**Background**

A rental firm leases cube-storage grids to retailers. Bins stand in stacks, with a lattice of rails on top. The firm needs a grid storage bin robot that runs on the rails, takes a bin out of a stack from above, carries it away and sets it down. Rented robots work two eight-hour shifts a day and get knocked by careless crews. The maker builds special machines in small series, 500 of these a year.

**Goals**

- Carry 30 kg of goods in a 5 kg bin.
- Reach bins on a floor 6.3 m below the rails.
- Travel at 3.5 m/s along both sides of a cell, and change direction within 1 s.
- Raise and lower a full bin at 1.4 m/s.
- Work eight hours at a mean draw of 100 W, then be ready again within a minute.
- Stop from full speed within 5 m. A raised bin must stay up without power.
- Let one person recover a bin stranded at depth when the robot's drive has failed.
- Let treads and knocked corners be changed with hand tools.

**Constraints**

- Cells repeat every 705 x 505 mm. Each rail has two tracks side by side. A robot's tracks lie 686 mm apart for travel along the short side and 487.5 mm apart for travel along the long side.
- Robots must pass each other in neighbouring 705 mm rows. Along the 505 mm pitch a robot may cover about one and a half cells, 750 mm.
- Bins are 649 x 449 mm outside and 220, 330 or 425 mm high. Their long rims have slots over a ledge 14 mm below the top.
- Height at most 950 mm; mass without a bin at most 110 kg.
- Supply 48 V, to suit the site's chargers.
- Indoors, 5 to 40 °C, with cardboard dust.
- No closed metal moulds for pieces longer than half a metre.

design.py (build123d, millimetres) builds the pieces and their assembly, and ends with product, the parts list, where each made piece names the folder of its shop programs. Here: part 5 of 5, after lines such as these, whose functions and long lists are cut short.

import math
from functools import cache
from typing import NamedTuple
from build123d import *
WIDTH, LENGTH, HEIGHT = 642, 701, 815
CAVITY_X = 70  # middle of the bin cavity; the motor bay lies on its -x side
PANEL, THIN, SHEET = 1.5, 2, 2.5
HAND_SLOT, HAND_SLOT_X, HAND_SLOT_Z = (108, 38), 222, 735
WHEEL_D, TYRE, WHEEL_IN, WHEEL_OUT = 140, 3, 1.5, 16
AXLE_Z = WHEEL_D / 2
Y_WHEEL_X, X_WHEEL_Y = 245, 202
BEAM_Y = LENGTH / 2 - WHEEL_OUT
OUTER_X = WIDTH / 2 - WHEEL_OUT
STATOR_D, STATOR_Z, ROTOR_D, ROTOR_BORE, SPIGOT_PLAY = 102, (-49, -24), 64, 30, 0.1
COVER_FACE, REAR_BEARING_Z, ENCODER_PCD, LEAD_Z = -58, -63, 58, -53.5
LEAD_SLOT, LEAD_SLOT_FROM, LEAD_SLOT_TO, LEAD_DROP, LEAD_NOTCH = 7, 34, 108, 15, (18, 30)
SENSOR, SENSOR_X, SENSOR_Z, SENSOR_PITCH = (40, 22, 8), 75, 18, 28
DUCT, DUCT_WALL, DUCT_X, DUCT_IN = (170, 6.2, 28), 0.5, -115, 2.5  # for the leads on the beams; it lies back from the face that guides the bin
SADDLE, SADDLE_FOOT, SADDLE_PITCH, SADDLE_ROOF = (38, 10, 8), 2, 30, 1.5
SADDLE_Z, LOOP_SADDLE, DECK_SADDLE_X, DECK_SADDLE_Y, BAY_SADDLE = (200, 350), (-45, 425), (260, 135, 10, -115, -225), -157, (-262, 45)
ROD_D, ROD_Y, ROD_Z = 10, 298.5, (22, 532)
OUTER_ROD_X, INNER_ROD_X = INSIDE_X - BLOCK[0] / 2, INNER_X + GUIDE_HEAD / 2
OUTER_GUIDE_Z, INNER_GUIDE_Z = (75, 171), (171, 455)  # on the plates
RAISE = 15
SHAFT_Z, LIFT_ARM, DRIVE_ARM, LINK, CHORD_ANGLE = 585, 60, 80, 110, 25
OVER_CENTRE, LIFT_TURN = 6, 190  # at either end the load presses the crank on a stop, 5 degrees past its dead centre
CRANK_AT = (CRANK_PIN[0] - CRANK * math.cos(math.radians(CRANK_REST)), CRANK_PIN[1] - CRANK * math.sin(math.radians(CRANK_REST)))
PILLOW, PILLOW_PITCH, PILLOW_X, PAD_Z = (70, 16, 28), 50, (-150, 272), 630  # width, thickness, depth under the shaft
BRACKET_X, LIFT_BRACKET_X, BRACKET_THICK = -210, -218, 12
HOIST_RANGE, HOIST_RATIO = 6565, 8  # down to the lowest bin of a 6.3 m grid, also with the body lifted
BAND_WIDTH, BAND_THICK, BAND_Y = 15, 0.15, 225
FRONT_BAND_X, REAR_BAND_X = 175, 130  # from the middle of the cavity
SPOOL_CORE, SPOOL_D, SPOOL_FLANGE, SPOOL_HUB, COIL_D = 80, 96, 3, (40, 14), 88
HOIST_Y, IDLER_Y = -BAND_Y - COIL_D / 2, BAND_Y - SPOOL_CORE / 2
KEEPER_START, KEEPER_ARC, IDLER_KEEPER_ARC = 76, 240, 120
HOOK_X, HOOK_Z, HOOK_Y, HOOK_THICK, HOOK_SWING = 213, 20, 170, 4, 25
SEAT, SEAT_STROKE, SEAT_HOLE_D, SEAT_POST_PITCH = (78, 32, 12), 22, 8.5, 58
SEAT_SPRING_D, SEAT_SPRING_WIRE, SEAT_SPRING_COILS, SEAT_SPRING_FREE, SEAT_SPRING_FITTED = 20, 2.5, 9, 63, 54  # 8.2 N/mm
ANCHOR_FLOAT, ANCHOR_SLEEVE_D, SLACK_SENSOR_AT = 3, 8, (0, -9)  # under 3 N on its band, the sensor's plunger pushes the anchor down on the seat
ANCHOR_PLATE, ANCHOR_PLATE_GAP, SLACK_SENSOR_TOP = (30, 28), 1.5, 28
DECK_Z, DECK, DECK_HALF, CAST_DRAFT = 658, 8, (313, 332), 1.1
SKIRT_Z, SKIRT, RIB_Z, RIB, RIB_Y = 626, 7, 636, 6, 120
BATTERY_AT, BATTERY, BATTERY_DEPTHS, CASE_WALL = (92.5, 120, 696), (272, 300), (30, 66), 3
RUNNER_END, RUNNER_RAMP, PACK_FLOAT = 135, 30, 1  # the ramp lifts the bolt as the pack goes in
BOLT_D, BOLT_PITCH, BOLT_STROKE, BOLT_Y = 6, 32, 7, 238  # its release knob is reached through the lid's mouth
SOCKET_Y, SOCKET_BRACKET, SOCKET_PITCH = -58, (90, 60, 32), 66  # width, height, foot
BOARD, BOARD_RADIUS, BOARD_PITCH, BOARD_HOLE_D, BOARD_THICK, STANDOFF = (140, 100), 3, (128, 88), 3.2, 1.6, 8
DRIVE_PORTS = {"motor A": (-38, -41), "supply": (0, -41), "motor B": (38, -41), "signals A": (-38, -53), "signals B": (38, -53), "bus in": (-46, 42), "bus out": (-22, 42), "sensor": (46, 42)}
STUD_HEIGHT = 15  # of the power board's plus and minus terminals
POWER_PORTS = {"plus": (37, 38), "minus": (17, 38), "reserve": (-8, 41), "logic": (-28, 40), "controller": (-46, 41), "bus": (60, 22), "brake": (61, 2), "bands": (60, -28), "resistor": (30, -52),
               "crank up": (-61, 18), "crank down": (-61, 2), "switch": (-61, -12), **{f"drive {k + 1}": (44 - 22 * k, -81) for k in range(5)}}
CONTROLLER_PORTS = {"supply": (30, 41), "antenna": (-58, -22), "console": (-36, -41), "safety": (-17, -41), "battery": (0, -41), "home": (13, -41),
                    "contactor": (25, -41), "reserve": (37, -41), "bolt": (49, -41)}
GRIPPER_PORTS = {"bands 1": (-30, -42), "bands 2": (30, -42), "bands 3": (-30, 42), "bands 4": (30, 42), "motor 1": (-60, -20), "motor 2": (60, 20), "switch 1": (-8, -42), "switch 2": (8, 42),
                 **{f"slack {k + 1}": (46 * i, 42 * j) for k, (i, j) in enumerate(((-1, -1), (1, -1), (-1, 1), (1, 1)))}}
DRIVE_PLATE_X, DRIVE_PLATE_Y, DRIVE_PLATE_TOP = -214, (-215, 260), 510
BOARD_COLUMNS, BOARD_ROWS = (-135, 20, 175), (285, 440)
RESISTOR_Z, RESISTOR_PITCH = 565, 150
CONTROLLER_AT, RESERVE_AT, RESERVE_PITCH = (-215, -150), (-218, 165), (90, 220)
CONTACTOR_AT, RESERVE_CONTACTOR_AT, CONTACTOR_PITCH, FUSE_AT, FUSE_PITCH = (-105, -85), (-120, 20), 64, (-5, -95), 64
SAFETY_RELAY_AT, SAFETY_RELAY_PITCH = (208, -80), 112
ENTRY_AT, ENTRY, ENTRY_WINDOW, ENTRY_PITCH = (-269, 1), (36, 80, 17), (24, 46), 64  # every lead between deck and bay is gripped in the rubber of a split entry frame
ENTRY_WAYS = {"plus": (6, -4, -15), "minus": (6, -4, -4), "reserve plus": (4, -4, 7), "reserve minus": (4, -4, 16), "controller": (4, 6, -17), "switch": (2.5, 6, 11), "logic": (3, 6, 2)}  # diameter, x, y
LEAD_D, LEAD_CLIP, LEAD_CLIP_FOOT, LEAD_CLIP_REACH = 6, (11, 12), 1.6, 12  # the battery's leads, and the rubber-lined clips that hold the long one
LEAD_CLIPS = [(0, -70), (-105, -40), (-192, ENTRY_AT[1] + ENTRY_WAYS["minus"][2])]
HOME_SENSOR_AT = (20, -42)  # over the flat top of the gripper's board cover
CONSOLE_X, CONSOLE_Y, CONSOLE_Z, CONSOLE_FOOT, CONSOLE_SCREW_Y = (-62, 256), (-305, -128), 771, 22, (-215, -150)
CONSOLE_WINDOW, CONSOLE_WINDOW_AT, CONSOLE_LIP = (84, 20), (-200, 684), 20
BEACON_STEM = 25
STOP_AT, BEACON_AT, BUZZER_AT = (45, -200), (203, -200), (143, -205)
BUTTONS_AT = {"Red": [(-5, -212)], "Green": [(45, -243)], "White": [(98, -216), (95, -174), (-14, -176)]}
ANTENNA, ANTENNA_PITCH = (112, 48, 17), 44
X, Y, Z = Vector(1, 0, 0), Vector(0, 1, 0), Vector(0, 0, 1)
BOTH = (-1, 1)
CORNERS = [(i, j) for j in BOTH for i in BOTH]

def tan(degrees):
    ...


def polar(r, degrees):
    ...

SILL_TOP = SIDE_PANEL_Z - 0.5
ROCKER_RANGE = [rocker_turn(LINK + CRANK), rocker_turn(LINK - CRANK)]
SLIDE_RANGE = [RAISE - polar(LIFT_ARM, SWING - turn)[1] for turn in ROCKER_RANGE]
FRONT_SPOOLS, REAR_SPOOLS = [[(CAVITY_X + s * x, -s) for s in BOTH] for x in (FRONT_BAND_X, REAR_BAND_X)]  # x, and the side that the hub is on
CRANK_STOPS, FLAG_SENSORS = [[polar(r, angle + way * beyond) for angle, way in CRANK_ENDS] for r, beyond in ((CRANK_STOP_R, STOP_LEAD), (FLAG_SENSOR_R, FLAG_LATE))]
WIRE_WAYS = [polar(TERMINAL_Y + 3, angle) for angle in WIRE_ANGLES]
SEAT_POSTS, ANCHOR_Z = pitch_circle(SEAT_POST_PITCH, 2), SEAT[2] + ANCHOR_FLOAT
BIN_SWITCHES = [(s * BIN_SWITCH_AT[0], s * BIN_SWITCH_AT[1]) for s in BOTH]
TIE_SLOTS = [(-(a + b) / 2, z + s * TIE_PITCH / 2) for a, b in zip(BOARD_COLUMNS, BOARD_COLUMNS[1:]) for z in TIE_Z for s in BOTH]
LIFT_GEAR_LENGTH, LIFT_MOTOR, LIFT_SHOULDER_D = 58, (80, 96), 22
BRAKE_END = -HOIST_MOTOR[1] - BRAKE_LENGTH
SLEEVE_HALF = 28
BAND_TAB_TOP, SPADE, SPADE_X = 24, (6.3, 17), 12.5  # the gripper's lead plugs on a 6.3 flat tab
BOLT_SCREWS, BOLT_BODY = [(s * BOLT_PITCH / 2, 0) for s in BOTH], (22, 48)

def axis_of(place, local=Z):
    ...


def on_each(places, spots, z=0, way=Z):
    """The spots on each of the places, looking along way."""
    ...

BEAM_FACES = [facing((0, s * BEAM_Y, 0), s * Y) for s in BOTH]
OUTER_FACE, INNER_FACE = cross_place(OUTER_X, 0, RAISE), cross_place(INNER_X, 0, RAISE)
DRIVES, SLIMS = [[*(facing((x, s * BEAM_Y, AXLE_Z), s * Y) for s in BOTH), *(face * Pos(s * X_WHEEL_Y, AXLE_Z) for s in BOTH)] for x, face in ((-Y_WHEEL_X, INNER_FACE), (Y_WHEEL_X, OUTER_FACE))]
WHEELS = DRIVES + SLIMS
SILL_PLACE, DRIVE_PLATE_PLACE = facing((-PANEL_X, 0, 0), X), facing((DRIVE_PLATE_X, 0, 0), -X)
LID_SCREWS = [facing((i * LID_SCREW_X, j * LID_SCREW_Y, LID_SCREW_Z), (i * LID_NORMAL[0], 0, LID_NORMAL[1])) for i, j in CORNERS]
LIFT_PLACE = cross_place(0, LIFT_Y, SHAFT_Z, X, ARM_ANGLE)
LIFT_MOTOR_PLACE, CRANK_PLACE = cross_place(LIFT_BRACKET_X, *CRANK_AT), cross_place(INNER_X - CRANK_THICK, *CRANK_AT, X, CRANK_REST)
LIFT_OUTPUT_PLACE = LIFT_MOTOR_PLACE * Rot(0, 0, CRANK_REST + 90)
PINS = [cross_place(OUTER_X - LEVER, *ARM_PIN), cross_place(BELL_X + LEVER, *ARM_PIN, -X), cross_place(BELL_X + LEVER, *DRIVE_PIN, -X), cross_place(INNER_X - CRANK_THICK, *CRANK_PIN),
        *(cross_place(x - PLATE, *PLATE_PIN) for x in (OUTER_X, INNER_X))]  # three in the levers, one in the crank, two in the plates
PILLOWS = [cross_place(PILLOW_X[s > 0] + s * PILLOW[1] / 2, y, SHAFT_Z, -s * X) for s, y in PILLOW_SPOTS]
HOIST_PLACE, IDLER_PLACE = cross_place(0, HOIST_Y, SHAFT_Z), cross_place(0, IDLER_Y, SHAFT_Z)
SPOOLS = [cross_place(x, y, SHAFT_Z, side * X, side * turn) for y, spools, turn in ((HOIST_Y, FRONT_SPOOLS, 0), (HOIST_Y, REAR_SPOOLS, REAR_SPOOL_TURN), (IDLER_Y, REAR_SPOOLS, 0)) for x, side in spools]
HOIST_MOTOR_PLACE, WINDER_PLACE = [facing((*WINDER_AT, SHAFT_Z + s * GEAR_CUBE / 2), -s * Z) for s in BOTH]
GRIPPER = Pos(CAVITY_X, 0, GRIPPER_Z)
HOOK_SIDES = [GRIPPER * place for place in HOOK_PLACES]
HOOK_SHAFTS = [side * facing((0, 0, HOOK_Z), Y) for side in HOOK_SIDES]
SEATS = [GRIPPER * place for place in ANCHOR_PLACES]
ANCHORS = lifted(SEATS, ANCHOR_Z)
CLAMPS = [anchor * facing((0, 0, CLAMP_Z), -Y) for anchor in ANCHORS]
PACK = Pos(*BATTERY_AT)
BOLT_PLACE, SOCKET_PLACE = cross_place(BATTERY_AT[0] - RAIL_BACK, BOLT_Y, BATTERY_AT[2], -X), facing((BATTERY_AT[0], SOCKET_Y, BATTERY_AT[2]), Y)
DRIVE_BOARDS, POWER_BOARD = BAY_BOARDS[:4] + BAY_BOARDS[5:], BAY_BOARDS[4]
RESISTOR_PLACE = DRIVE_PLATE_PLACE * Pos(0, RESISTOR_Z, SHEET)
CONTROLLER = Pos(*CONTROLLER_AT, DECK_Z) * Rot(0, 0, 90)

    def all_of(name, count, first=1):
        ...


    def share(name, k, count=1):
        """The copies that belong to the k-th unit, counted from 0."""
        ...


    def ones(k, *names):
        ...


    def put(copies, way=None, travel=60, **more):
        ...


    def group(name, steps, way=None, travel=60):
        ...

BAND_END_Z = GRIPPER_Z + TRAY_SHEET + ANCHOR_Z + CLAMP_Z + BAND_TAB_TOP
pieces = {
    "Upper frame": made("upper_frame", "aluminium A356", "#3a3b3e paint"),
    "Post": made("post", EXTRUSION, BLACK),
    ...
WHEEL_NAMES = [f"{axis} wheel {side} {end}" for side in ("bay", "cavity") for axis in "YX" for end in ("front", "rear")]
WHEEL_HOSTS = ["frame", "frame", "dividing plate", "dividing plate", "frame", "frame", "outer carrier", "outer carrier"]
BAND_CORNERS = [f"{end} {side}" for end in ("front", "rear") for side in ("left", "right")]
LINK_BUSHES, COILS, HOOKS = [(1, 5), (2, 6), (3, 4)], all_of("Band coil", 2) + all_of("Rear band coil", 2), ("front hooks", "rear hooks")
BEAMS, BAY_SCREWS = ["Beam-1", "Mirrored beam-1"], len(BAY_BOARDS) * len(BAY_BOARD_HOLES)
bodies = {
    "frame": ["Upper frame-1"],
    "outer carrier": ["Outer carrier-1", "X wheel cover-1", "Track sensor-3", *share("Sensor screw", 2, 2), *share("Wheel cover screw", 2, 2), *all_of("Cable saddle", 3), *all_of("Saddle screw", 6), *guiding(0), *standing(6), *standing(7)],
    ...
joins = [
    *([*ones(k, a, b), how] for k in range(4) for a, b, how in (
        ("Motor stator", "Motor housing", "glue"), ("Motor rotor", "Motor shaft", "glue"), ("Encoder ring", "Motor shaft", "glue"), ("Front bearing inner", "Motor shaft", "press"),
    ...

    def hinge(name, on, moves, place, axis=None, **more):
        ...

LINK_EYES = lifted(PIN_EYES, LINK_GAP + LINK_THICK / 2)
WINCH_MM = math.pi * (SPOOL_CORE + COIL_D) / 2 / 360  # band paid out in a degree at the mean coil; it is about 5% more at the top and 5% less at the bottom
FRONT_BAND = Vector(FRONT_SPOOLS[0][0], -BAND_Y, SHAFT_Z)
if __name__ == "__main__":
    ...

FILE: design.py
    joints = [
        hinge("wheel lift", "frame", "crank", CRANK_PLACE, range=[0, LIFT_TURN]),
        hinge("crank pin", "crank", "coupler", LINK_EYES[3]),
        hinge("rocker shaft", "frame", "rockers", LIFT_PLACE, range=ROCKER_RANGE),
        hinge("outer link pin", "rockers", "outer link", LINK_EYES[0]),
        hinge("inner link pin", "rockers", "inner link", LINK_EYES[1]),
        *({"name": f"{body} slide", "type": "slide", "on": "frame", "moves": body, "at": [x, -ROD_Y, INNER_GUIDE_Z[0] + RAISE], "axis": -Z, "range": SLIDE_RANGE}
          for body, x in (("outer carrier", OUTER_ROD_X), ("dividing plate", INNER_ROD_X))),
        *(hinge(name, host, name, place * Pos(0, 0, WHEEL_OUT / 2), Y if name[0] == "Y" else -X) for name, host, place in zip(WHEEL_NAMES, WHEEL_HOSTS, WHEELS)),
        hinge("winch", "frame", "winch", HOIST_PLACE, -X, range=[0, HOIST_RANGE / WINCH_MM]),
        hinge("hoist rotor", "frame", "hoist rotor", HOIST_MOTOR_PLACE),
        hinge("winding pinion", "frame", "winding pinion", WINDER_PLACE),
        hinge("idler", "frame", "idler", IDLER_PLACE, -X),
        {"name": "hoist", "type": "cord", "on": "frame", "moves": "gripper", "at": FRONT_BAND, "axis": -Z, "range": [0, HOIST_RANGE]},
        *({"name": f"{corner} seat", "type": "slide", "on": "gripper", "moves": f"{corner} seat", "at": seat.position, "axis": Z, "range": [0, SEAT_STROKE]} for corner, seat in zip(BAND_CORNERS, SEATS)),
        *({"name": f"{corner} anchor", "type": "slide", "on": f"{corner} seat", "moves": f"{corner} anchor", "at": anchor.position, "axis": -Z, "range": [0, ANCHOR_FLOAT], "holds_by": "load"}
          for corner, anchor in zip(BAND_CORNERS, ANCHORS)),
        *(hinge(name, "gripper", name, place, range=[0, HOOK_SWING]) for name, place in zip(HOOKS, HOOK_SHAFTS)),
        {"name": "bolt", "type": "slide", "on": "frame", "moves": "bolt", "at": BOLT_PLACE.position, "axis": -X, "range": [0, BOLT_STROKE]},
        {"name": "battery swap", "type": "slide", "on": "frame", "moves": "battery", "at": BATTERY_AT, "axis": Y, "range": [-PACK_FLOAT, 400], "comes_out": True, "after": {"bolt": BOLT_STROKE}},
    ]
    loops = [{"between": pair, "at": LINK_EYES[k].position, "axis": X} for pair, k in ((["coupler", "rockers"], 2), (["outer link", "outer carrier"], 4), (["inner link", "dividing plate"], 5))]
    stops = [*({"joint": "wheel lift", "at": angle, "between": ["Crank-1", f"Crank stop-{k + 1}"]} for k, angle in enumerate((0, LIFT_TURN))),
             {"joint": "hoist", "at": 0, "between": ["Dock buffer-1", "Dock sleeve-1"]},
             *({"joint": f"{corner} {part}", "at": at, "between": pair} for k, corner in enumerate(BAND_CORNERS) for part, at, pair in (
                 ("seat", 0, [f"Anchor seat-{k + 1}", "Gripper tray-1"]), ("seat", SEAT_STROKE, [f"Anchor seat-{k + 1}", f"Seat post-{2 * k + 1}"]),
                 ("anchor", 0, ones(k, "Anchor plate", "Anchor seat")), ("anchor", ANCHOR_FLOAT, ones(k, "Band anchor", "Anchor seat"))))]
    springs = [{"copy": f"Seat spring-{k + 1}", "from": ["gripper", (place * Pos(0, 0, SEAT_SPRING_FITTED)).position], "to": [f"{BAND_CORNERS[k // 2]} seat", place.position]}
               for k, place in enumerate(on_each(SEATS, SEAT_POSTS, SEAT[2]))]

    WHEEL_SPEED = round(4000 / (WHEEL_D / 2) * 180 / math.pi)  # 4 m/s
    drives = [
        *({"joint": name, "by": ones(k, "Motor stator", "Motor rotor"), "rated": 4, "peak": 12, "speed": WHEEL_SPEED} for k, name in enumerate(WHEEL_NAMES[:4])),
        *({"joint": name, "by": ones(k, "Slim stator", "Slim rotor"), "rated": 1.2, "peak": 3.5, "speed": WHEEL_SPEED} for k, name in enumerate(WHEEL_NAMES[4:])),
        {"joint": "wheel lift", "by": ["Lift gearmotor-1", "Lift output-1"], "rated": 30, "peak": 60, "speed": 300},
        {"joint": "winch", "by": ["Hoist motor-1", "Hoist rotor-1"], "rated": 21, "peak": 42, "speed": 2250, "brake": True},
        *({"joint": name, "by": ones(k, "Hook gearmotor", "Hook output"), "rated": 1.5, "peak": 3, "speed": 120} for k, name in enumerate(HOOKS)),
        {"joint": "bolt", "by": ["Bolt solenoid-1", "Bolt plunger-1"], "rated": 8, "peak": 15, "speed": 100},
    ]

    def tyred(wheel, k, out):
        return [put(wheel), put(f"Tyre-{k + 1}", out, 30)]

    def large_unit(k):
        out, up, one = axis_of(DRIVES[k]), axis_of(DRIVES[k], Y), lambda *names: ones(k, *names)
        rotor = [put(one("Motor shaft")), put(one("Motor rotor"), -out, 50), put(one("Encoder ring"), -out, 30), put(one("Rear bearing inner", "Rear bearing outer"), -out, 20)]
        cover = [put(one("Motor cover")), put(one("Wheel encoder"), out, 20), put(share("Encoder screw", k, 2), out, 20), put(one("Wave spring"), out, 20)]
        motor = [put(one("Motor housing")), put(one("Front bearing inner", "Front bearing outer"), -out, 70), put(one("Motor circlip"), -out), put(one("Motor stator"), -out), put(one("Motor grommet"), -out, 20),
                 *group(f"rotor {k + 1}", rotor, -out, 90), *group(f"motor cover {k + 1}", cover, -out, 30), put(share("Motor cover screw", k, 6), -out, 30)]
        return [*group(f"motor {k + 1}", motor, -out, 40), put(share("Motor screw", k, 4), out, 30), put(one("Wheel key"), up, 20), *group(f"wheel {k + 1}", tyred(one("Drive wheel"), k, out), out, 30),
                put(one("Hub cap"), out, 20), put(one("Hub screw"), out, 20)]

    def slim_unit(k):
        out, one = axis_of(SLIMS[k]), lambda *names: ones(k, *names)
        wheel = [*tyred(one("Slim wheel"), k + 4, out), put(one("Slim rotor"), -out, 20), put(one("Wheel bearing inner", "Wheel bearing outer"), out, 30), put(one("Wheel circlip"), out, 20)]
        return [put(one("Stub axle"), out, 20), put(one("Slim stator"), out, 30), put(share("Stator screw", k, 3), out, 30), *group(f"wheel {k + 5}", wheel, out, 30), put(f"Hub cap-{k + 5}", out, 20), put(f"Hub screw-{k + 5}", out, 20)]

    def covered(k, cover, out):
        return [put(f"Track sensor-{k + 1}", out, 20), put(share("Sensor screw", k, 2), out, 30), put(cover, out, 30), put(share("Wheel cover screw", k, 2), out, 30)]

    def beam(k):
        out = BOTH[k] * Y
        return [put(BEAMS[k]), *large_unit(k), *slim_unit(k), put(share("Foot block", k, 2) + share("Corner block", k, 2), -out, 70), put(share("Block screw", k, 2), out, 30), put(share("Stop ring", k, 2), Z, 20),
                put(share("Bumper", k, 2), out, 30), put(share("Bumper sleeve", k, 4), out, 30), put(share("Bumper screw", k, 4), out, 40), put(f"Cable duct-{k + 1}", Z, 30), *covered(k, f"Y wheel cover-{k + 1}", out)]

    def guides(k):
        return [put(share("Guide block", k, 2) + share("Floating guide", k, 2), X, 30), put(share("Guide screw", k, 8), -X, 30), *(put(bush, Z, 40) for bush in share("Guide bush", k, 2)), put(f"Plate pin-{k + 1}", -X, 20)]

    def saddled(first, count, way):
        return [put(all_of("Cable saddle", count, first), way, 20), put(all_of("Saddle screw", 2 * count, 2 * first - 1), way, 20)]

    def hung(name, steps, first, count):
        """A unit goes up on the sleeves of its hangers, and is screwed fast before the next one comes."""
        return [*group(name, [*steps, put(all_of("Hanger sleeve", count, first), Z, 20)], -Z, 200), put(all_of("Hanger screw", count, first), Z)]

    def pillow(k):
        steps = [put(f"Bearing block-{k + 1}"), put(ones(k, "Shaft bearing inner", "Shaft bearing outer"), axis_of(PILLOWS[k]), 30)]
        return group(f"pillow {k + 1}", steps, -axis_of(PILLOWS[k]), 160)

    def spooled(k):
        return [put(f"Spool-{k + 1}", -axis_of(SPOOLS[k]), 300), put(f"Spool pin-{k + 1}", axis_of(SPOOLS[k], Y), 50)]

    def bushed(k):
        return [put(f"Link-{k + 1}"), *(put(f"Link bush-{n}", -axis_of(PINS[n - 1]), 15) for n in LINK_BUSHES[k])]

    def clipped(*numbers):
        return put([f"Pin clip-{n}" for n in numbers], Z, 18)

    def hook_drive(k):
        along = axis_of(HOOK_SHAFTS[k])
        steps = [put(f"Hook shaft-{k + 1}"), put(ones(k, "Hook gearmotor", "Hook output"), along, 220), put(f"Hook set screw-{k + 1}", Z, 20)]
        steps += [put(f"{name}-{2 * k + n + 1}", s * along, 40) for n, s in enumerate(BOTH) for name in ("Hook bearing", "Hook", "Hook washer", "Hook screw")]
        return [{"group": f"hook drive {k + 1}", "steps": steps}, put(f"@hook drive {k + 1}", path=[-8.5 * axis_of(HOOK_SIDES[k], X), 80 * Z])]

    def sprung_anchor(k):
        inward, two = axis_of(SEATS[k], Y), lambda name: share(name, k, 2)
        steps = [put(f"Anchor seat-{k + 1}"), put(f"Slack sensor-{k + 1}", Z, 30), put(f"Anchor plate-{k + 1}", -Z, 20), put(two("Anchor sleeve"), Z, 30), put(f"Band anchor-{k + 1}", Z), put(two("Anchor screw"), -Z, 40),
                 put(f"Band end-{k + 1}", Z), put([f"Band clamp-{k + 1}", f"Band clamp-{k + 5}"], Z), put(two("Clamp screw"), -inward, 30), put(two("Clamp nut"), inward, 15)]
        return [*group(f"anchor {k + 1}", steps, Z, 80), put(two("Seat spring"), Z, 80), put(two("Seat post"), Z, 80), put(two("Seat post screw"), -Z, 30)]

    hoist_drive = [put(ones(0, "Hoist gearbox", "Hoist crown wheel", "Hoist pinion", "Winding pinion")), put("Gear bracket-1", X, 20), put(all_of("Gearbox screw", 4), X, 30), put(ones(0, "Hoist motor", "Hoist rotor"), -Z, 30),
                   put(all_of("Hoist motor screw", 4), -Z, 130), put("Brake key-1", axis_of(HOIST_MOTOR_PLACE, Y), 15), put(ones(0, "Hoist brake", "Brake hub"), -Z),
                   put(all_of("Brake screw", 3), -Z), put("Hoist encoder-1", -Z, 30), put(all_of("Hoist encoder screw", 2), -Z, 30)]
    hoist = [put("Hoist shaft-1"), put(ones(0, "Slip ring housing", "Slip ring sleeve"), X, 260), put("Sleeve set screw-1", -Z, 20), *(step for k in (2, 3, 0, 1) for step in spooled(k)),
             put(share("Band terminal", 0, 2), Z, 30), put(share("Band terminal", 1, 2), -Y, 30),
             put(all_of("Band keeper", 4), Vector(0, *polar(1, KEEPER_START + KEEPER_ARC / 2)), 100), put(COILS, in_place="wound"), *pillow(0), put("Hoist key-1", Z, 20), *group("hoist drive", hoist_drive, -X, 110)]
    idler = [put("Idler shaft-1"), *spooled(4), *spooled(5), *pillow(1), *pillow(2)]
    idler_keepers = [step for k in range(2) for step in (put(f"Idler keeper-{k + 1}", -Z), put(f"Deck screw-{k + 6}", Z))]
    lift_drive = [put("Lift bracket-1"), put(all_of("Crank stop", 2) + all_of("Crank sensor", 2), X, 50), put(all_of("Sensor lock nut", 2), -X, 30), put(ones(0, "Lift gearmotor", "Lift output"), -X, 50),
                  put(all_of("Lift motor screw", 4), X, 30), put("Crank key-1", axis_of(LIFT_OUTPUT_PLACE, Y), 20),
                  *group("crank", [put("Crank-1"), put("Crank pin-1", -X, 35)], X, 30), put("Crank set screw-1", -axis_of(CRANK_PLACE, X), 12)]
    lift = [put("Lift shaft-1"), *pillow(3), *pillow(4),
            *(step for k, lever in enumerate(("Bell crank-1", "Rocker-1")) for step in (put(lever, BOTH[k] * X, 30), put(f"Lever washer-{k + 1}", BOTH[k] * X, 20), put(f"Lever screw-{k + 1}", BOTH[k] * X, 30))),
            put("Lever pin-1", -X, 22)]
    drive_plate = [put("Drive plate-1"), put(all_of("Drive plate nut", 2), -Z, 15), put(all_of("Standoff", BAY_SCREWS) + all_of("Resistor nut", 2), X, 15), *saddled(9, 2, Z),
                   put([*all_of("Drive board", 5), "Power board-1", "Brake resistor-1"], -X, 30), put(all_of("Board screw", BAY_SCREWS) + all_of("Resistor screw", 2), -X, 20)]
    top = [put("Upper frame-1"), *saddled(4, 5, -Z), *hung("hoist", hoist, 1, 4), put(all_of("Deck screw", 5), Z), *idler_keepers, *hung("idler", idler, 5, 4),
           *hung("lift shaft", lift, 9, 4), *hung("lift drive", lift_drive, 13, 2),
           {"group": "coupler", "steps": bushed(2)}, put("@coupler", turn={"at": PINS[3].position, "axis": X, "angle": 40}, path=[12 * X, -200 * Z]), put("Lever pin-3", X, 22), clipped(3, 4),
           *group("drive plate", drive_plate, -Z, 200), put(all_of("Deck screw", 2, 8), Z), *(step for k in range(4) for step in (put(f"Dock sleeve-{k + 1}", -Z), put(f"Deck screw-{k + 10}", Z))),
           put(["Home sensor-1", "Deck plug-1"], Z)]
    gripper = [put("Gripper tray-1"), put(all_of("Standoff", 4, BAY_SCREWS + 1), -Z, 20), put(all_of("Guide pin", 4), -Z, 30), put(all_of("Guide pin screw", 4), Z),
               *hook_drive(0), *hook_drive(1), put(all_of("Hook bearing screw", 8) + all_of("Hook motor screw", 4), -Z, 30), put(all_of("Bin switch", 2), Z), put("Gripper board-1", Z), put(all_of("Board screw", 4, BAY_SCREWS + 1), Z),
               put("Board cover-1", Z), put(all_of("Board cover screw", 4), Z), *(step for k in range(4) for step in sprung_anchor(k)),
               put(all_of("Guide pin", 4, 5), Z), put(all_of("Guide pin screw", 4, 5), -Z, 30), put(all_of("Dock buffer", 4), Z, 100)]
    console = [put("Console-1"), put("Window grommet-1", -X, 15), put(["Stop switch-1", "Stop button-1"], Z), put(["Beacon-1", "Buzzer-1", "Red button-1", "Green button-1", *all_of("White button", 3)], Z), put(all_of("Panel nut", 3) + all_of("Button nut", 5), -Z),
               put("Antenna-1", -Y, 30), put(all_of("Antenna screw", 2), Y, 20)]
    battery = [put("Battery base-1"), put("Cell module-1", Z, 120), put("Battery plug-1", Z), put("Battery top-1", Z, 100), put(all_of("Battery screw", 6), Z, 90), put(all_of("Battery nut", 6), -Z)]
    socket = [put("Socket bracket-1"), put(all_of("Socket mount", 2), Y, 15), put("Battery socket-1", Y), put(all_of("Mount sleeve", 2), -Y, 15), put(all_of("Socket screw", 2), -Y, 20)]
    sill = [put("Bay sill-1"), put(all_of("Sill nut", 2), -Z, 15), put("Track sensor-4", X), put(share("Sensor screw", 3, 2), -X, 30), put(all_of("Sensor nut", 2), X, 20)]
    order = [
        *group("front beam", beam(0)), *group("rear beam", beam(1), Y, 100),
        *group("outer carrier", [put("Outer carrier-1"), *slim_unit(2), *slim_unit(3), *covered(2, "X wheel cover-1", X), *saddled(1, 3, X), *guides(0)], X, 100),
        *group("dividing plate", [put("Dividing plate-1"), *large_unit(2), *large_unit(3), *guides(1), *group("inner link", bushed(1), X, 30), clipped(6)], Z, 500), put(all_of("Guide rod", 4), Z, 530),
        put(["Post-1", "Mirrored post-1"], -X), put(["Post-2", "Mirrored post-2"], X), *(put(share("Lower post screw", k, 4), s * X, 30) for k, s in enumerate(BOTH)),
        *group("sill", sill, Z, 680), *group("top", top, Z, 520), *(put(share(name, k, 4), s * X, 30) for name in ("Post sleeve", "Upper post screw") for k, s in enumerate(BOTH)), put(all_of("Sill screw", 2), Z, 30),
        put("Lever pin-2", X, 22), *group("outer link", bushed(0), X, 30), clipped(1, 2, 5), *group("gripper", gripper, -Z, 600),
        put([*all_of("Battery rail", 2), "Fuse-1", *all_of("Contactor", 2), "Safety relay-1", "Reserve store-1", "Cable entry-1", *all_of("Lead clip", 3), *all_of("Spacer", 4)], Z), *group("socket", socket, Z),
        put([*all_of("Rail screw", 4), *all_of("Switchgear screw", 8), *all_of("Reserve screw", 4), *all_of("Entry screw", 2), *all_of("Lead clip screw", 3)], Z, 100), put(all_of("Socket bracket screw", 2), Z, 100),
        put(["Bolt solenoid-1", "Bolt plunger-1"], -X, 30), put(all_of("Solenoid screw", 2), -X, 50),
        put("Controller board-1", Z), put(all_of("Board screw", 4, BAY_SCREWS + 5), Z), put("Board cover-2", Z), put(share("Board cover screw", 1, 4), Z),
        put(all_of("End panel", 2) + all_of("Side panel", 2), Z, 540), put(all_of("Panel screw", 12), Z), *(put(f"Panel plug-{k + 1}", s * X, 15) for k, s in enumerate(BOTH)),
        *group("console", console, Z, 100), put(all_of("Console screw", 4), Z, 130),
        put(all_of("Lid bracket", 4), Z, 100), *(put(f"Lid nut-{k + 1}", -axis_of(place), 15) for k, place in enumerate(LID_SCREWS)), put(all_of("Lid bracket screw", 8), Z, 100), put("Lid-1", Z, 170),
        *(put(f"{name}-{k + 1}", axis_of(place), 30) for k, place in enumerate(LID_SCREWS) for name in ("Lid washer", "Lid screw")),
        {"group": "battery", "steps": battery}, put("@battery", Y, 420, aside={"Bolt plunger-1": -BOLT_STROKE * X}),
    ]

    # ---------------------------------------------------------------- harness
    def cable(d, *stations, finish="black rubber", radius=None):
        """A station is a point on the frame or (body, point); corners are rounded to 3.5 d."""
        stops = [(s[0], Vector(s[1])) if isinstance(s, tuple) and isinstance(s[0], str) else ("frame", Vector(s)) for s in stations]
        ways = [(b - a).normalized() for (_, a), (_, b) in zip(stops, stops[1:])]
        through = [[*stops[0], ways[0]]]
        for (body, corner), before, after in zip(stops[1:], ways, ways[1:]):
            reach = (radius or 3.5 * d) * tan(before.get_angle(after) / 2)
            through += [[body, corner - before * reach, before], [body, corner + after * reach, after]]
        return {"d": d, "finish": finish, "through": through + [[*stops[-1], ways[-1]]]}

    def on(body, place, *points):
        return [(body, (place * Pos(*p)).position) for p in points]

    def into(board, spot, high, body="frame", stud=0):
        """The last corner and the end of a cable that plugs into a board from this height."""
        return on(body, board, (*spot, high), (*spot, STANDOFF + BOARD_THICK + stud))

    def to_drive(k, port, lane):
        return into(DRIVE_BOARDS[k], DRIVE_PORTS[port], LANES[lane])

    def to_power(port, lane, pin=0):
        x, y = POWER_PORTS[port]
        return into(POWER_BOARD, (x + pin, y), LANES[lane], stud=STUD_HEIGHT if port in ("plus", "minus") else 0)

    def signal_tail(k, side):
        """The thin cores of a motor's lead, which end in a plug of their own."""
        return cable(2, *on("frame", DRIVE_BOARDS[k], (*DRIVE_PORTS[f"motor {side}"], 34)), *into(DRIVE_BOARDS[k], DRIVE_PORTS[f"signals {side}"], 26))

    def to_controller(port, pin=0):
        x, y = CONTROLLER_PORTS[port]
        return into(CONTROLLER, (x + pin, y), WIRING_Z - DECK_Z)

    def to_gripper(port):
        return into(GRIPPER, GRIPPER_PORTS[port], TRAY_WIRING, "gripper")

    def slim_lead(wheel_x, lane):
        """From the stator along the slot in its plate and up under the cover, in the plate's coordinates."""
        inward, high = -math.copysign(1, wheel_x), AXLE_Z - LEAD_DROP
        return [(wheel_x + inward * run, high, z) for run, z in ((36, 1), (50, -3), (79, -3), (113, 5))] + [(lane, high, 5)]

    def sensor_lead(lane):
        return [(SENSOR_X, SENSOR_Z + SENSOR[1] / 2 - 1, 4), (SENSOR_X, 44, 4), (lane, 44, 4)]

    def along_beam(k, d, lead, high, lane, end):
        """Through the beam's notch, along its top behind the panel, and up the bay's corner."""
        x, y = lead[-1][0], BOTH[k] * (BEAM_Y - DUCT_IN)
        return cable(d, *on("frame", BEAM_FACES[k], *lead, (x, 114, lead[-1][2]), (x, 139, -DUCT_IN), (x, high, -DUCT_IN)), (DRIVE_PLATE_X - LANES[lane], y, high), (DRIVE_PLATE_X - LANES[lane], y, 345), (DRIVE_PLATE_X - LANES[lane], BOTH[k] * 200, 345), *end)

    def under_deck(y):
        """Between the deck's saddles it dips under the rib."""
        return [(PILLOW_X[0] + 22, y, UNDER_DECK), (PILLOW_X[0], y, RIB_Z - 14), (PILLOW_X[0] - 22, y, UNDER_DECK), (-262, y, UNDER_DECK)]

    def up_carrier(d, lead, end):
        """Up the outer carrier, through a service loop between two saddles, across under the deck, and down the drive plate between its tie slots."""
        lane, out = lead[-1][0], OUTER_X + 4
        y, tied = DECK_SADDLE_Y + 2.5 + lane * 2 / 3, (DRIVE_PLATE_X - SHEET - 3, -TIE_SLOTS[0][0] + lane * 2 / 3)
        return cable(d, *on("outer carrier", OUTER_FACE, *lead, (lane, 120, 4), (lane, LOOP_SADDLE[1] + lane, 4), (-200, LOOP_SADDLE[1] + lane, 4)), (out, -250 + lane, 500), (out, -215 + lane, 560 - lane),
                     (out - 11, y, 585 - lane), (out - 11, y, UNDER_DECK), *under_deck(y), (-262, y, 560), (*tied, 500), (*tied, 300), (end[0][1].X, tied[1], 290), *end)

    def down_entry(name, high):
        """From this height over the deck, through the entry frame into the bay."""
        _, x, y = ENTRY_WAYS[name]
        return [(ENTRY_AT[0] + x, ENTRY_AT[1] + y, z) for z in (high, 600)]

    def through_clips():
        return [(x - s * 22, y, DECK_Z + LEAD_CLIP[0] / 2) for x, y in LEAD_CLIPS for s in BOTH]

    def large_lead(k):
        return on(WHEEL_HOSTS[k], DRIVES[k], (0, STATOR_D / 2 - 4, LEAD_Z))

    LANES, WIRING_Z, TRAY_WIRING = (40, 48, 56, 64, 72, 80), CONSOLE_WINDOW_AT[1], 31  # cables cross the bay in layers over the drive plate
    UNDER_DECK, ON_TONGUE = DECK_Z - DECK - (SADDLE[2] - SADDLE_ROOF) / 2, SILL_TOP + SHEET + (SADDLE[2] - SADDLE_ROOF) / 2
    RED = "#b3261e plastic"
    PORTS_Z = BOARD_ROWS[0] + DRIVE_PORTS["motor A"][1]
    OUTER_PORT, INNER_PORT = ("motor B", "motor A"), ("motor A", "motor B")
    socket_x, fuse_y, contactor_x, contactor_y = BATTERY_AT[0], FUSE_AT[1], *CONTACTOR_AT
    hoist_x, hoist_top = HOIST_MOTOR_PLACE.position.X, HOIST_MOTOR_PLACE.position.Z
    CRANK_SENSORS = [(CRANK_AT[0] + y, CRANK_AT[1] + z) for y, z in FLAG_SENSORS]
    CONSOLE_LEADS = [(*BEACON_AT, CONSOLE_Z - BEACON_STEM), (*BUZZER_AT, CONSOLE_Z - 25), *((*p, CONSOLE_Z - 22) for p in BUTTONS_AT["Red"] + BUTTONS_AT["White"])]
    (reserve_x, reserve_y), (relay_x, relay_y), main_switch = RESERVE_CONTACTOR_AT, SAFETY_RELAY_AT, BUTTONS_AT["Green"][0]
    ROUND_IDLER = [polar((SPOOL_CORE / 2 + 2 * BAND_THICK) / math.cos(math.radians(15)), angle) for angle in (75, 45, 15)]

    # Supply rails; the green button switches them all, once the drives stand, and 15 s after the stop or the switch the bus is dead:
    #   48 V, 65 A peak: battery -> socket -> 80 A fuse -> main contactor -> power board (10 mm2). Each drive board has its own fused feed (4 mm2).
    #     The reserve store joins the bus through the second contactor, after the precharge. From 55 V a chopper turns what the drives return into the brake resistor.
    #   48 V logic feed, 3 A: from the fuse block's 5 A branch, ahead of the contactor, to the power board's converter, whose input is damped for a pack that is pushed in live.
    #     It also feeds the precharge resistor, through a T 630 mA fuse and a transistor that the processor opens after 0.5 s at most.
    #   24 V, 3.5 A: power board -> controller, safety relay, bus cable, sensors.
    #   27 V, 2 A: a converter of its own -> slip ring -> bands -> gripper board, which still has 20 V at full depth.
    #   3.3 V is made on each board; the drive boards also make 12 V for their gate drivers and 5 V for Hall sensors and encoders.
    # Stop (category 1): each break contact of the button feeds one channel of the safety relay.
    #   SAFE24 falls at once, and all drives ramp down under power: the wheels at 2 m/s2 (2 s and 4 m from 4 m/s; with a full bin that needs a friction of 0.36),
    #     the hoist at 4 m/s2 (0.4 s, the bands stay taut), and only then does its brake close.
    #   HOLD0 (to 0 V) and COILS24 open 2.5 s later, or when the 24 V fails: brake supply and gate drivers off, contactors and precharge open, and each drive's relay shorts its motor through resistors.
    #     If the brake so catches a rising bin, the sprung seats take the snatch.
    #   The battery's pilot contacts lie in the main contactor's coil circuit, and its data contacts report cell volts and temperature.
    # Drives; a motor's lead has three thin-wall phase cores (16 AWG; hoist 12 AWG) for a Mini-Fit Sr. plug and six of 26 AWG for an XH plug. All reach full speed down to 43 V:
    #   drive board 1: Y wheel bay front, X wheel bay front (0.65 N m/A: 6.2 A rated, 18.5 A peak each); track sensor in the sill
    #   drive board 2: X wheels cavity front and rear (2 A, 5.5 A each); track sensor on the outer carrier
    #   drive board 3: Y wheel bay rear, X wheel bay rear; its sensor socket is spare
    #   drive board 4: hoist motor (0.12 N m/A: 24 A, 48 A) with its encoder, Y wheel cavity front; front track sensor
    #   drive board 5: wheel lift motor (5 A, 10 A), Y wheel cavity rear; rear track sensor
    #   power board: hoist brake, brake resistor, main switch, both crank sensors, slip ring; the CAN bus cable runs from it through the five drive boards
    #   controller: safety relay, both contactor coils, battery data, beacon, buzzer, four buttons, antenna, home sensor, battery bolt
    #   gripper board: two hook motors with their position sensors, two bin switches, four slack sensors; the four bands are 27 V, 0 V and a data pair of their own, which bears 60 V.
    #     The hoist pays out only while all four slack sensors report closed, so a broken lead or link stops it too.
    cables = [
        *(cable(BAND_THICK, (x, -BAND_Y, SHAFT_Z), (f"{corner} anchor", (x, -BAND_Y, BAND_END_Z)), finish="stainless steel") for (x, _), corner in zip(FRONT_SPOOLS, BAND_CORNERS)),
        *(cable(BAND_THICK, (x, HOIST_Y, SHAFT_Z + COIL_D / 2), *((x, IDLER_Y + y, SHAFT_Z + z) for y, z in ROUND_IDLER), (f"{corner} anchor", (x, BAND_Y, BAND_END_Z)), finish="stainless steel", radius=SPOOL_CORE / 2)
          for (x, _), corner in zip(REAR_SPOOLS, BAND_CORNERS[2:])),

        *(cable(LEAD_D, *on("battery", PACK, (s * 22.5, -92, 0), (s * 22.5, 9 - BATTERY[1] / 2, 0)), finish=finish) for s, finish in zip(BOTH, ("black rubber", RED))),
        cable(LEAD_D, (socket_x + 10, SOCKET_Y - 5, BATTERY_AT[2]), (socket_x + 10, -108, BATTERY_AT[2]), (50, fuse_y, 676), (FUSE_AT[0] + 25, fuse_y, 676), finish=RED),
        cable(LEAD_D, (FUSE_AT[0] - 25, fuse_y, 676), (contactor_x + 22, contactor_y - 4, 676), finish=RED),
        cable(LEAD_D, (contactor_x - 23, contactor_y, 705), (-150, contactor_y, 705), *down_entry("plus", 705), *to_power("plus", 3), finish=RED),
        cable(LEAD_D, (socket_x - 10, SOCKET_Y - 5, BATTERY_AT[2]), (socket_x - 10, -96, BATTERY_AT[2]), *through_clips(), *down_entry("minus", 737), *to_power("minus", 3)),
        cable(3, *on("battery", PACK, (0, -106, 52), (0, -125, 52), (0, -125, 0), (0, 9 - BATTERY[1] / 2, 0))),
        cable(3, (socket_x, SOCKET_Y - 5, BATTERY_AT[2]), (socket_x, -72, BATTERY_AT[2]), (socket_x, -121, 716), (-100, -121, 690), (-135, -150, WIRING_Z), *to_controller("battery")),
        cable(4, (-185, RESERVE_AT[1] - 99, 700), (-185, reserve_y + 10, 700), (reserve_x - 21, reserve_y + 10, 700), finish=RED),
        cable(4, (reserve_x - 21, reserve_y - 10, 700), *down_entry("reserve plus", 700), *to_power("reserve", 3, 2.5), finish=RED),
        cable(4, (-240, RESERVE_AT[1] - 99, 715), *down_entry("reserve minus", 715), *to_power("reserve", 3, -2.5)),
        cable(5, *on("frame", RESISTOR_PLACE, (50, 0, 29)), *on("frame", DRIVE_PLATE_PLACE, (50, RESISTOR_Z, LANES[3])), *to_power("resistor", 3)),
        cable(3, (FUSE_AT[0] - 20, fuse_y, DECK_Z + 25), (FUSE_AT[0] - 20, fuse_y, 726), (-150, fuse_y, 726), *down_entry("logic", 726), *to_power("logic", 1), finish=RED),
        cable(4, *to_power("controller", 0)[::-1], *down_entry("controller", 690)[::-1], (-285, -60, WIRING_Z), (-285, CONTROLLER_AT[1] + CONTROLLER_PORTS["supply"][0], WIRING_Z), *to_controller("supply")),
        *(cable(7, *to_power(f"drive {n + 1}", 2)[::-1], *via, *to_drive(k, "supply", 2)) for n, (k, via) in enumerate(((3, [(-270, -110, 350)]), (0, []), (1, []), (2, []), (4, [(-270, 150, 350)])))),
        cable(4, *to_power("bus", 0)[::-1], *to_drive(3, "bus in", 0)),
        *(cable(4, *to_drive(a, "bus out", 0)[::-1], *to_drive(b, "bus in", 0)) for a, b in ((3, 0), (0, 1), (1, 2), (2, 4))),

        *(cable(6, *large_lead(k), (-Y_WHEEL_X, s * (BEAM_Y + LEAD_Z), PORTS_Z), *to_drive(2 * k, OUTER_PORT[k], 2)) for k, s in enumerate(BOTH)),
        *(cable(6, *large_lead(k + 2), *on("dividing plate", DRIVES[k + 2], (0, 93, LEAD_Z)), (-276, s * 165, ON_TONGUE + 8), (BAY_SADDLE[0], s * 100, ON_TONGUE), (BAY_SADDLE[0], s * 14, ON_TONGUE), (-294, s * 14, 235),
                *to_drive(2 * k, INNER_PORT[k], 5)) for k, s in enumerate(BOTH)),
        *(along_beam(k, 5, slim_lead(-s * Y_WHEEL_X, 2 * s), 165, 3, to_drive(3 + k, "motor A", 3)) for k, s in enumerate(BOTH)),
        *(along_beam(k, 3, sensor_lead(-5 * s), 172, 1, to_drive(3 + k, "sensor", 1)) for k, s in enumerate(BOTH)),
        *(up_carrier(5, slim_lead(s * X_WHEEL_Y, 6 * s), to_drive(1, OUTER_PORT[k], 4)) for k, s in enumerate(BOTH)),
        up_carrier(3, sensor_lead(0), to_drive(1, "sensor", 4)),
        cable(3, *on("frame", SILL_PLACE, (0, SENSOR_Z + SENSOR[1] / 2 - 1, PANEL + 4), (0, 100, PANEL + 4)), (-276, -75, 130), (-276, -75, 200), *to_drive(0, "sensor", 1)),
        cable(8, (hoist_x - 18, HOIST_Y + 32, hoist_top - 70), (-286, -173, hoist_top - 70), *to_drive(3, "motor B", 4)),
        cable(4, (hoist_x, HOIST_Y + 16, hoist_top + BRAKE_END - 11), *to_drive(3, "signals B", 0)),
        *(signal_tail(k, side) for k in range(5) for side in "AB" if (k, side) != (3, "B")),
        cable(3, (hoist_x - 8, HOIST_Y + 36, hoist_top + BRAKE_END + 20), *to_power("brake", 1)),
        cable(6, (-295, CRANK_AT[0], CRANK_AT[1] - LIFT_MOTOR[0] / 2 + 1), (-295, CRANK_AT[0], 500), *to_drive(4, "motor B", 4)),
        *(cable(3, (LIFT_BRACKET_X - 19, y, z), (-254, y, z), (-254, y + 20 * s, 515), *to_power(port, 0)) for (y, z), s, port in zip(CRANK_SENSORS, BOTH, ("crank up", "crank down"))),
        cable(5, (CAVITY_X, HOIST_Y + 27, SHAFT_Z), (CAVITY_X, -205, SHAFT_Z), (CAVITY_X, DECK_SADDLE_Y - 6.5, UNDER_DECK), *under_deck(DECK_SADDLE_Y - 6.5), (-262, DECK_SADDLE_Y - 6.5, 520), *to_power("bands", 1)),

        cable(4, (*STOP_AT, CONSOLE_Z - 44), (*STOP_AT, 702), (relay_x - 28, -150, 675), (relay_x - 28, relay_y - 35, 675)),
        cable(4, (relay_x - 48, relay_y - 28, 675), (relay_x - 68, relay_y - 28, 675), (120, -125, 675), (-100, -125, 675), (-135, -167, WIRING_Z), *to_controller("safety")),
        cable(2.5, (*main_switch, CONSOLE_Z - 22), (*main_switch, WIRING_Z), (-136, -200, WIRING_Z), (-136, -25, WIRING_Z), *down_entry("switch", WIRING_Z), *to_power("switch", 1)),
        *(cable(2.5, lead, (*lead[:2], WIRING_Z), *to_controller("console", 2.5 * (n - 2.5))) for n, lead in enumerate(CONSOLE_LEADS)),
        cable(2.5, (HAND_SLOT_X - 45, CONSOLE_Y[0] - 8, HAND_SLOT_Z - ANTENNA[1] / 2 + 1), (HAND_SLOT_X - 45, CONSOLE_Y[0] - 8, WIRING_Z), (CONSOLE_X[0], -228, WIRING_Z), *to_controller("antenna")),
        cable(3, (contactor_x - 16, contactor_y - 17, WIRING_Z), *to_controller("contactor")),
        cable(3, (*HOME_SENSOR_AT, DECK_Z + 17), (*HOME_SENSOR_AT, 734), (-140, -108, 734), (-140, -108, WIRING_Z), *to_controller("home")),
        cable(3, (reserve_x - 8, reserve_y - 21, WIRING_Z), (-143, -50, WIRING_Z), (-143, -105, WIRING_Z), *to_controller("reserve")),
        cable(3, (-100, BOLT_Y - BOLT_BODY[0] / 2 + 1, BATTERY_AT[2]), (-100, 150, BATTERY_AT[2]), (-153, 100, WIRING_Z), (-153, -10, WIRING_Z), (-140, -60, WIRING_Z), (-140, -95, WIRING_Z), *to_controller("bolt")),

        *(cable(1.5, *on("winch", SPOOLS[2 + k], (0, 17, REAR_BAND_X - SLEEVE_HALF + 1), (0, 17, 80), (*WIRE_WAYS[0], 50), (*WIRE_WAYS[0], 3))) for k in (0, 1)),
        *(cable(1.5, *on("winch", SPOOLS[k], (0, 17, FRONT_BAND_X - SLEEVE_HALF + 1), (0, 17, 125), (*WIRE_WAYS[0], 95), (*WIRE_WAYS[0], 3))) for k in (0, 1)),
        *(cable(2, *on(f"{BAND_CORNERS[k]} anchor", clamp, (SPADE_X, SPADE[1] - 2, 0), (SPADE_X, SPADE[1] + 7, 0), (SPADE_X, SPADE[1] + 7, -25)), *on("gripper", GRIPPER, (x, 2 * y, TRAY_WIRING)), *to_gripper(f"bands {k + 1}"))
          for k, clamp in enumerate(CLAMPS) for x, y in [GRIPPER_PORTS[f"bands {k + 1}"]]),
        *(cable(2, *on(f"{BAND_CORNERS[k]} seat", seat, *((x, SLACK_SENSOR_AT[1] - y, SLACK_SENSOR_TOP - 4) for x, y in ((0, 5), (0, 17), (i * j * 45, 17)))),
                *on("gripper", GRIPPER, (i * 75, j * 200, TRAY_WIRING - 4), (i * 46, j * 84, TRAY_WIRING - 4)), *into(GRIPPER, GRIPPER_PORTS[f"slack {k + 1}"], TRAY_WIRING - 4, "gripper"))
          for k, (seat, (i, j)) in enumerate(zip(SEATS, CORNERS))),
        *(cable(3, *on("gripper", GRIPPER, (s * 8, s * 100, TRAY_WIRING), (s * 60, s * 100, TRAY_WIRING)), *to_gripper(f"motor {k + 1}")) for k, s in enumerate(BOTH)),
        *(cable(2, *on("gripper", GRIPPER, (*BIN_SWITCHES[k], 25), (*BIN_SWITCHES[k], 42), (s * 20, s * 75, TRAY_WIRING)), *to_gripper(f"switch {k + 1}")) for k, s in enumerate(BOTH)),
    ]

    X_WHEELS = [name for name in WHEEL_NAMES if name[0] == "X"]
    product = {
        "name": "Grid storage bin robot",
        "yearly": 500,
        "pieces": pieces,
        "bodies": bodies,
        "joins": joins,
        "joints": joints,
        "loops": loops,
        "stops": stops,
        "springs": springs,
        "couples": [*({"follows": joint, "drive": "winch", "ratio": HOIST_RATIO, "between": [pinion, "Hoist crown wheel-1"], "unit": True}
                      for joint, pinion in (("hoist rotor", "Hoist pinion-1"), ("winding pinion", "Winding pinion-1"))),
                    {"follows": "hoist", "drive": "winch", "ratio": WINCH_MM, "drum": "Spool-1"}],
        "drives": drives,
        "tools": [{"on": "Gripper tray-1", "at": GRIPPER.position, "payload_kg": 35}],
        "rolls": {"along": X, "wheels": [[name, f"Tyre-{k + 1}"] for k, name in enumerate(WHEEL_NAMES) if name[0] == "Y"]},
        "tolerances": {"Spool": {"features": [{"at": [SPOOL_CORE / 2, 0, 0], "size": "js8"}]}},  # the cores are then sorted into sets
        "cables": cables,
        "order": order,
        "show": [{"move": {"roll": 505}, "seconds": 1.2},
                 {"move": {"winch": 480, **dict.fromkeys(HOOKS, HOOK_SWING)}, "seconds": 1.2},
                 {"move": dict.fromkeys(HOOKS, 0), "seconds": 0.4},
                 {"move": {"winch": 0}, "seconds": 1.2},
                 {"move": {"wheel lift": 91}, "seconds": 0.5},
                 {"move": {name: 577 for name in X_WHEELS}, "seconds": 1},
                 {"move": {"wheel lift": 0}, "seconds": 0.5},
                 {"move": {"roll": 0}, "seconds": 1}],
        "carries": [{"on": all_of("Hook", 4), "newtons": 345}],
        "spec": {"size": [WIDTH, LENGTH, HEIGHT], "grams": 98000, "volts": 48, "watts": 100,  # the mean draw
                 "work": [{"drive": "wheel lift", "by": "motor", "out": "outer carrier slide", "travel": 2 * RAISE, "newtons": 1300, "rated": 30000},
                          {"drive": "winch", "by": "motor", "out": "hoist", "travel": HOIST_RANGE, "newtons": 410, "rated": 21000}]},
    }
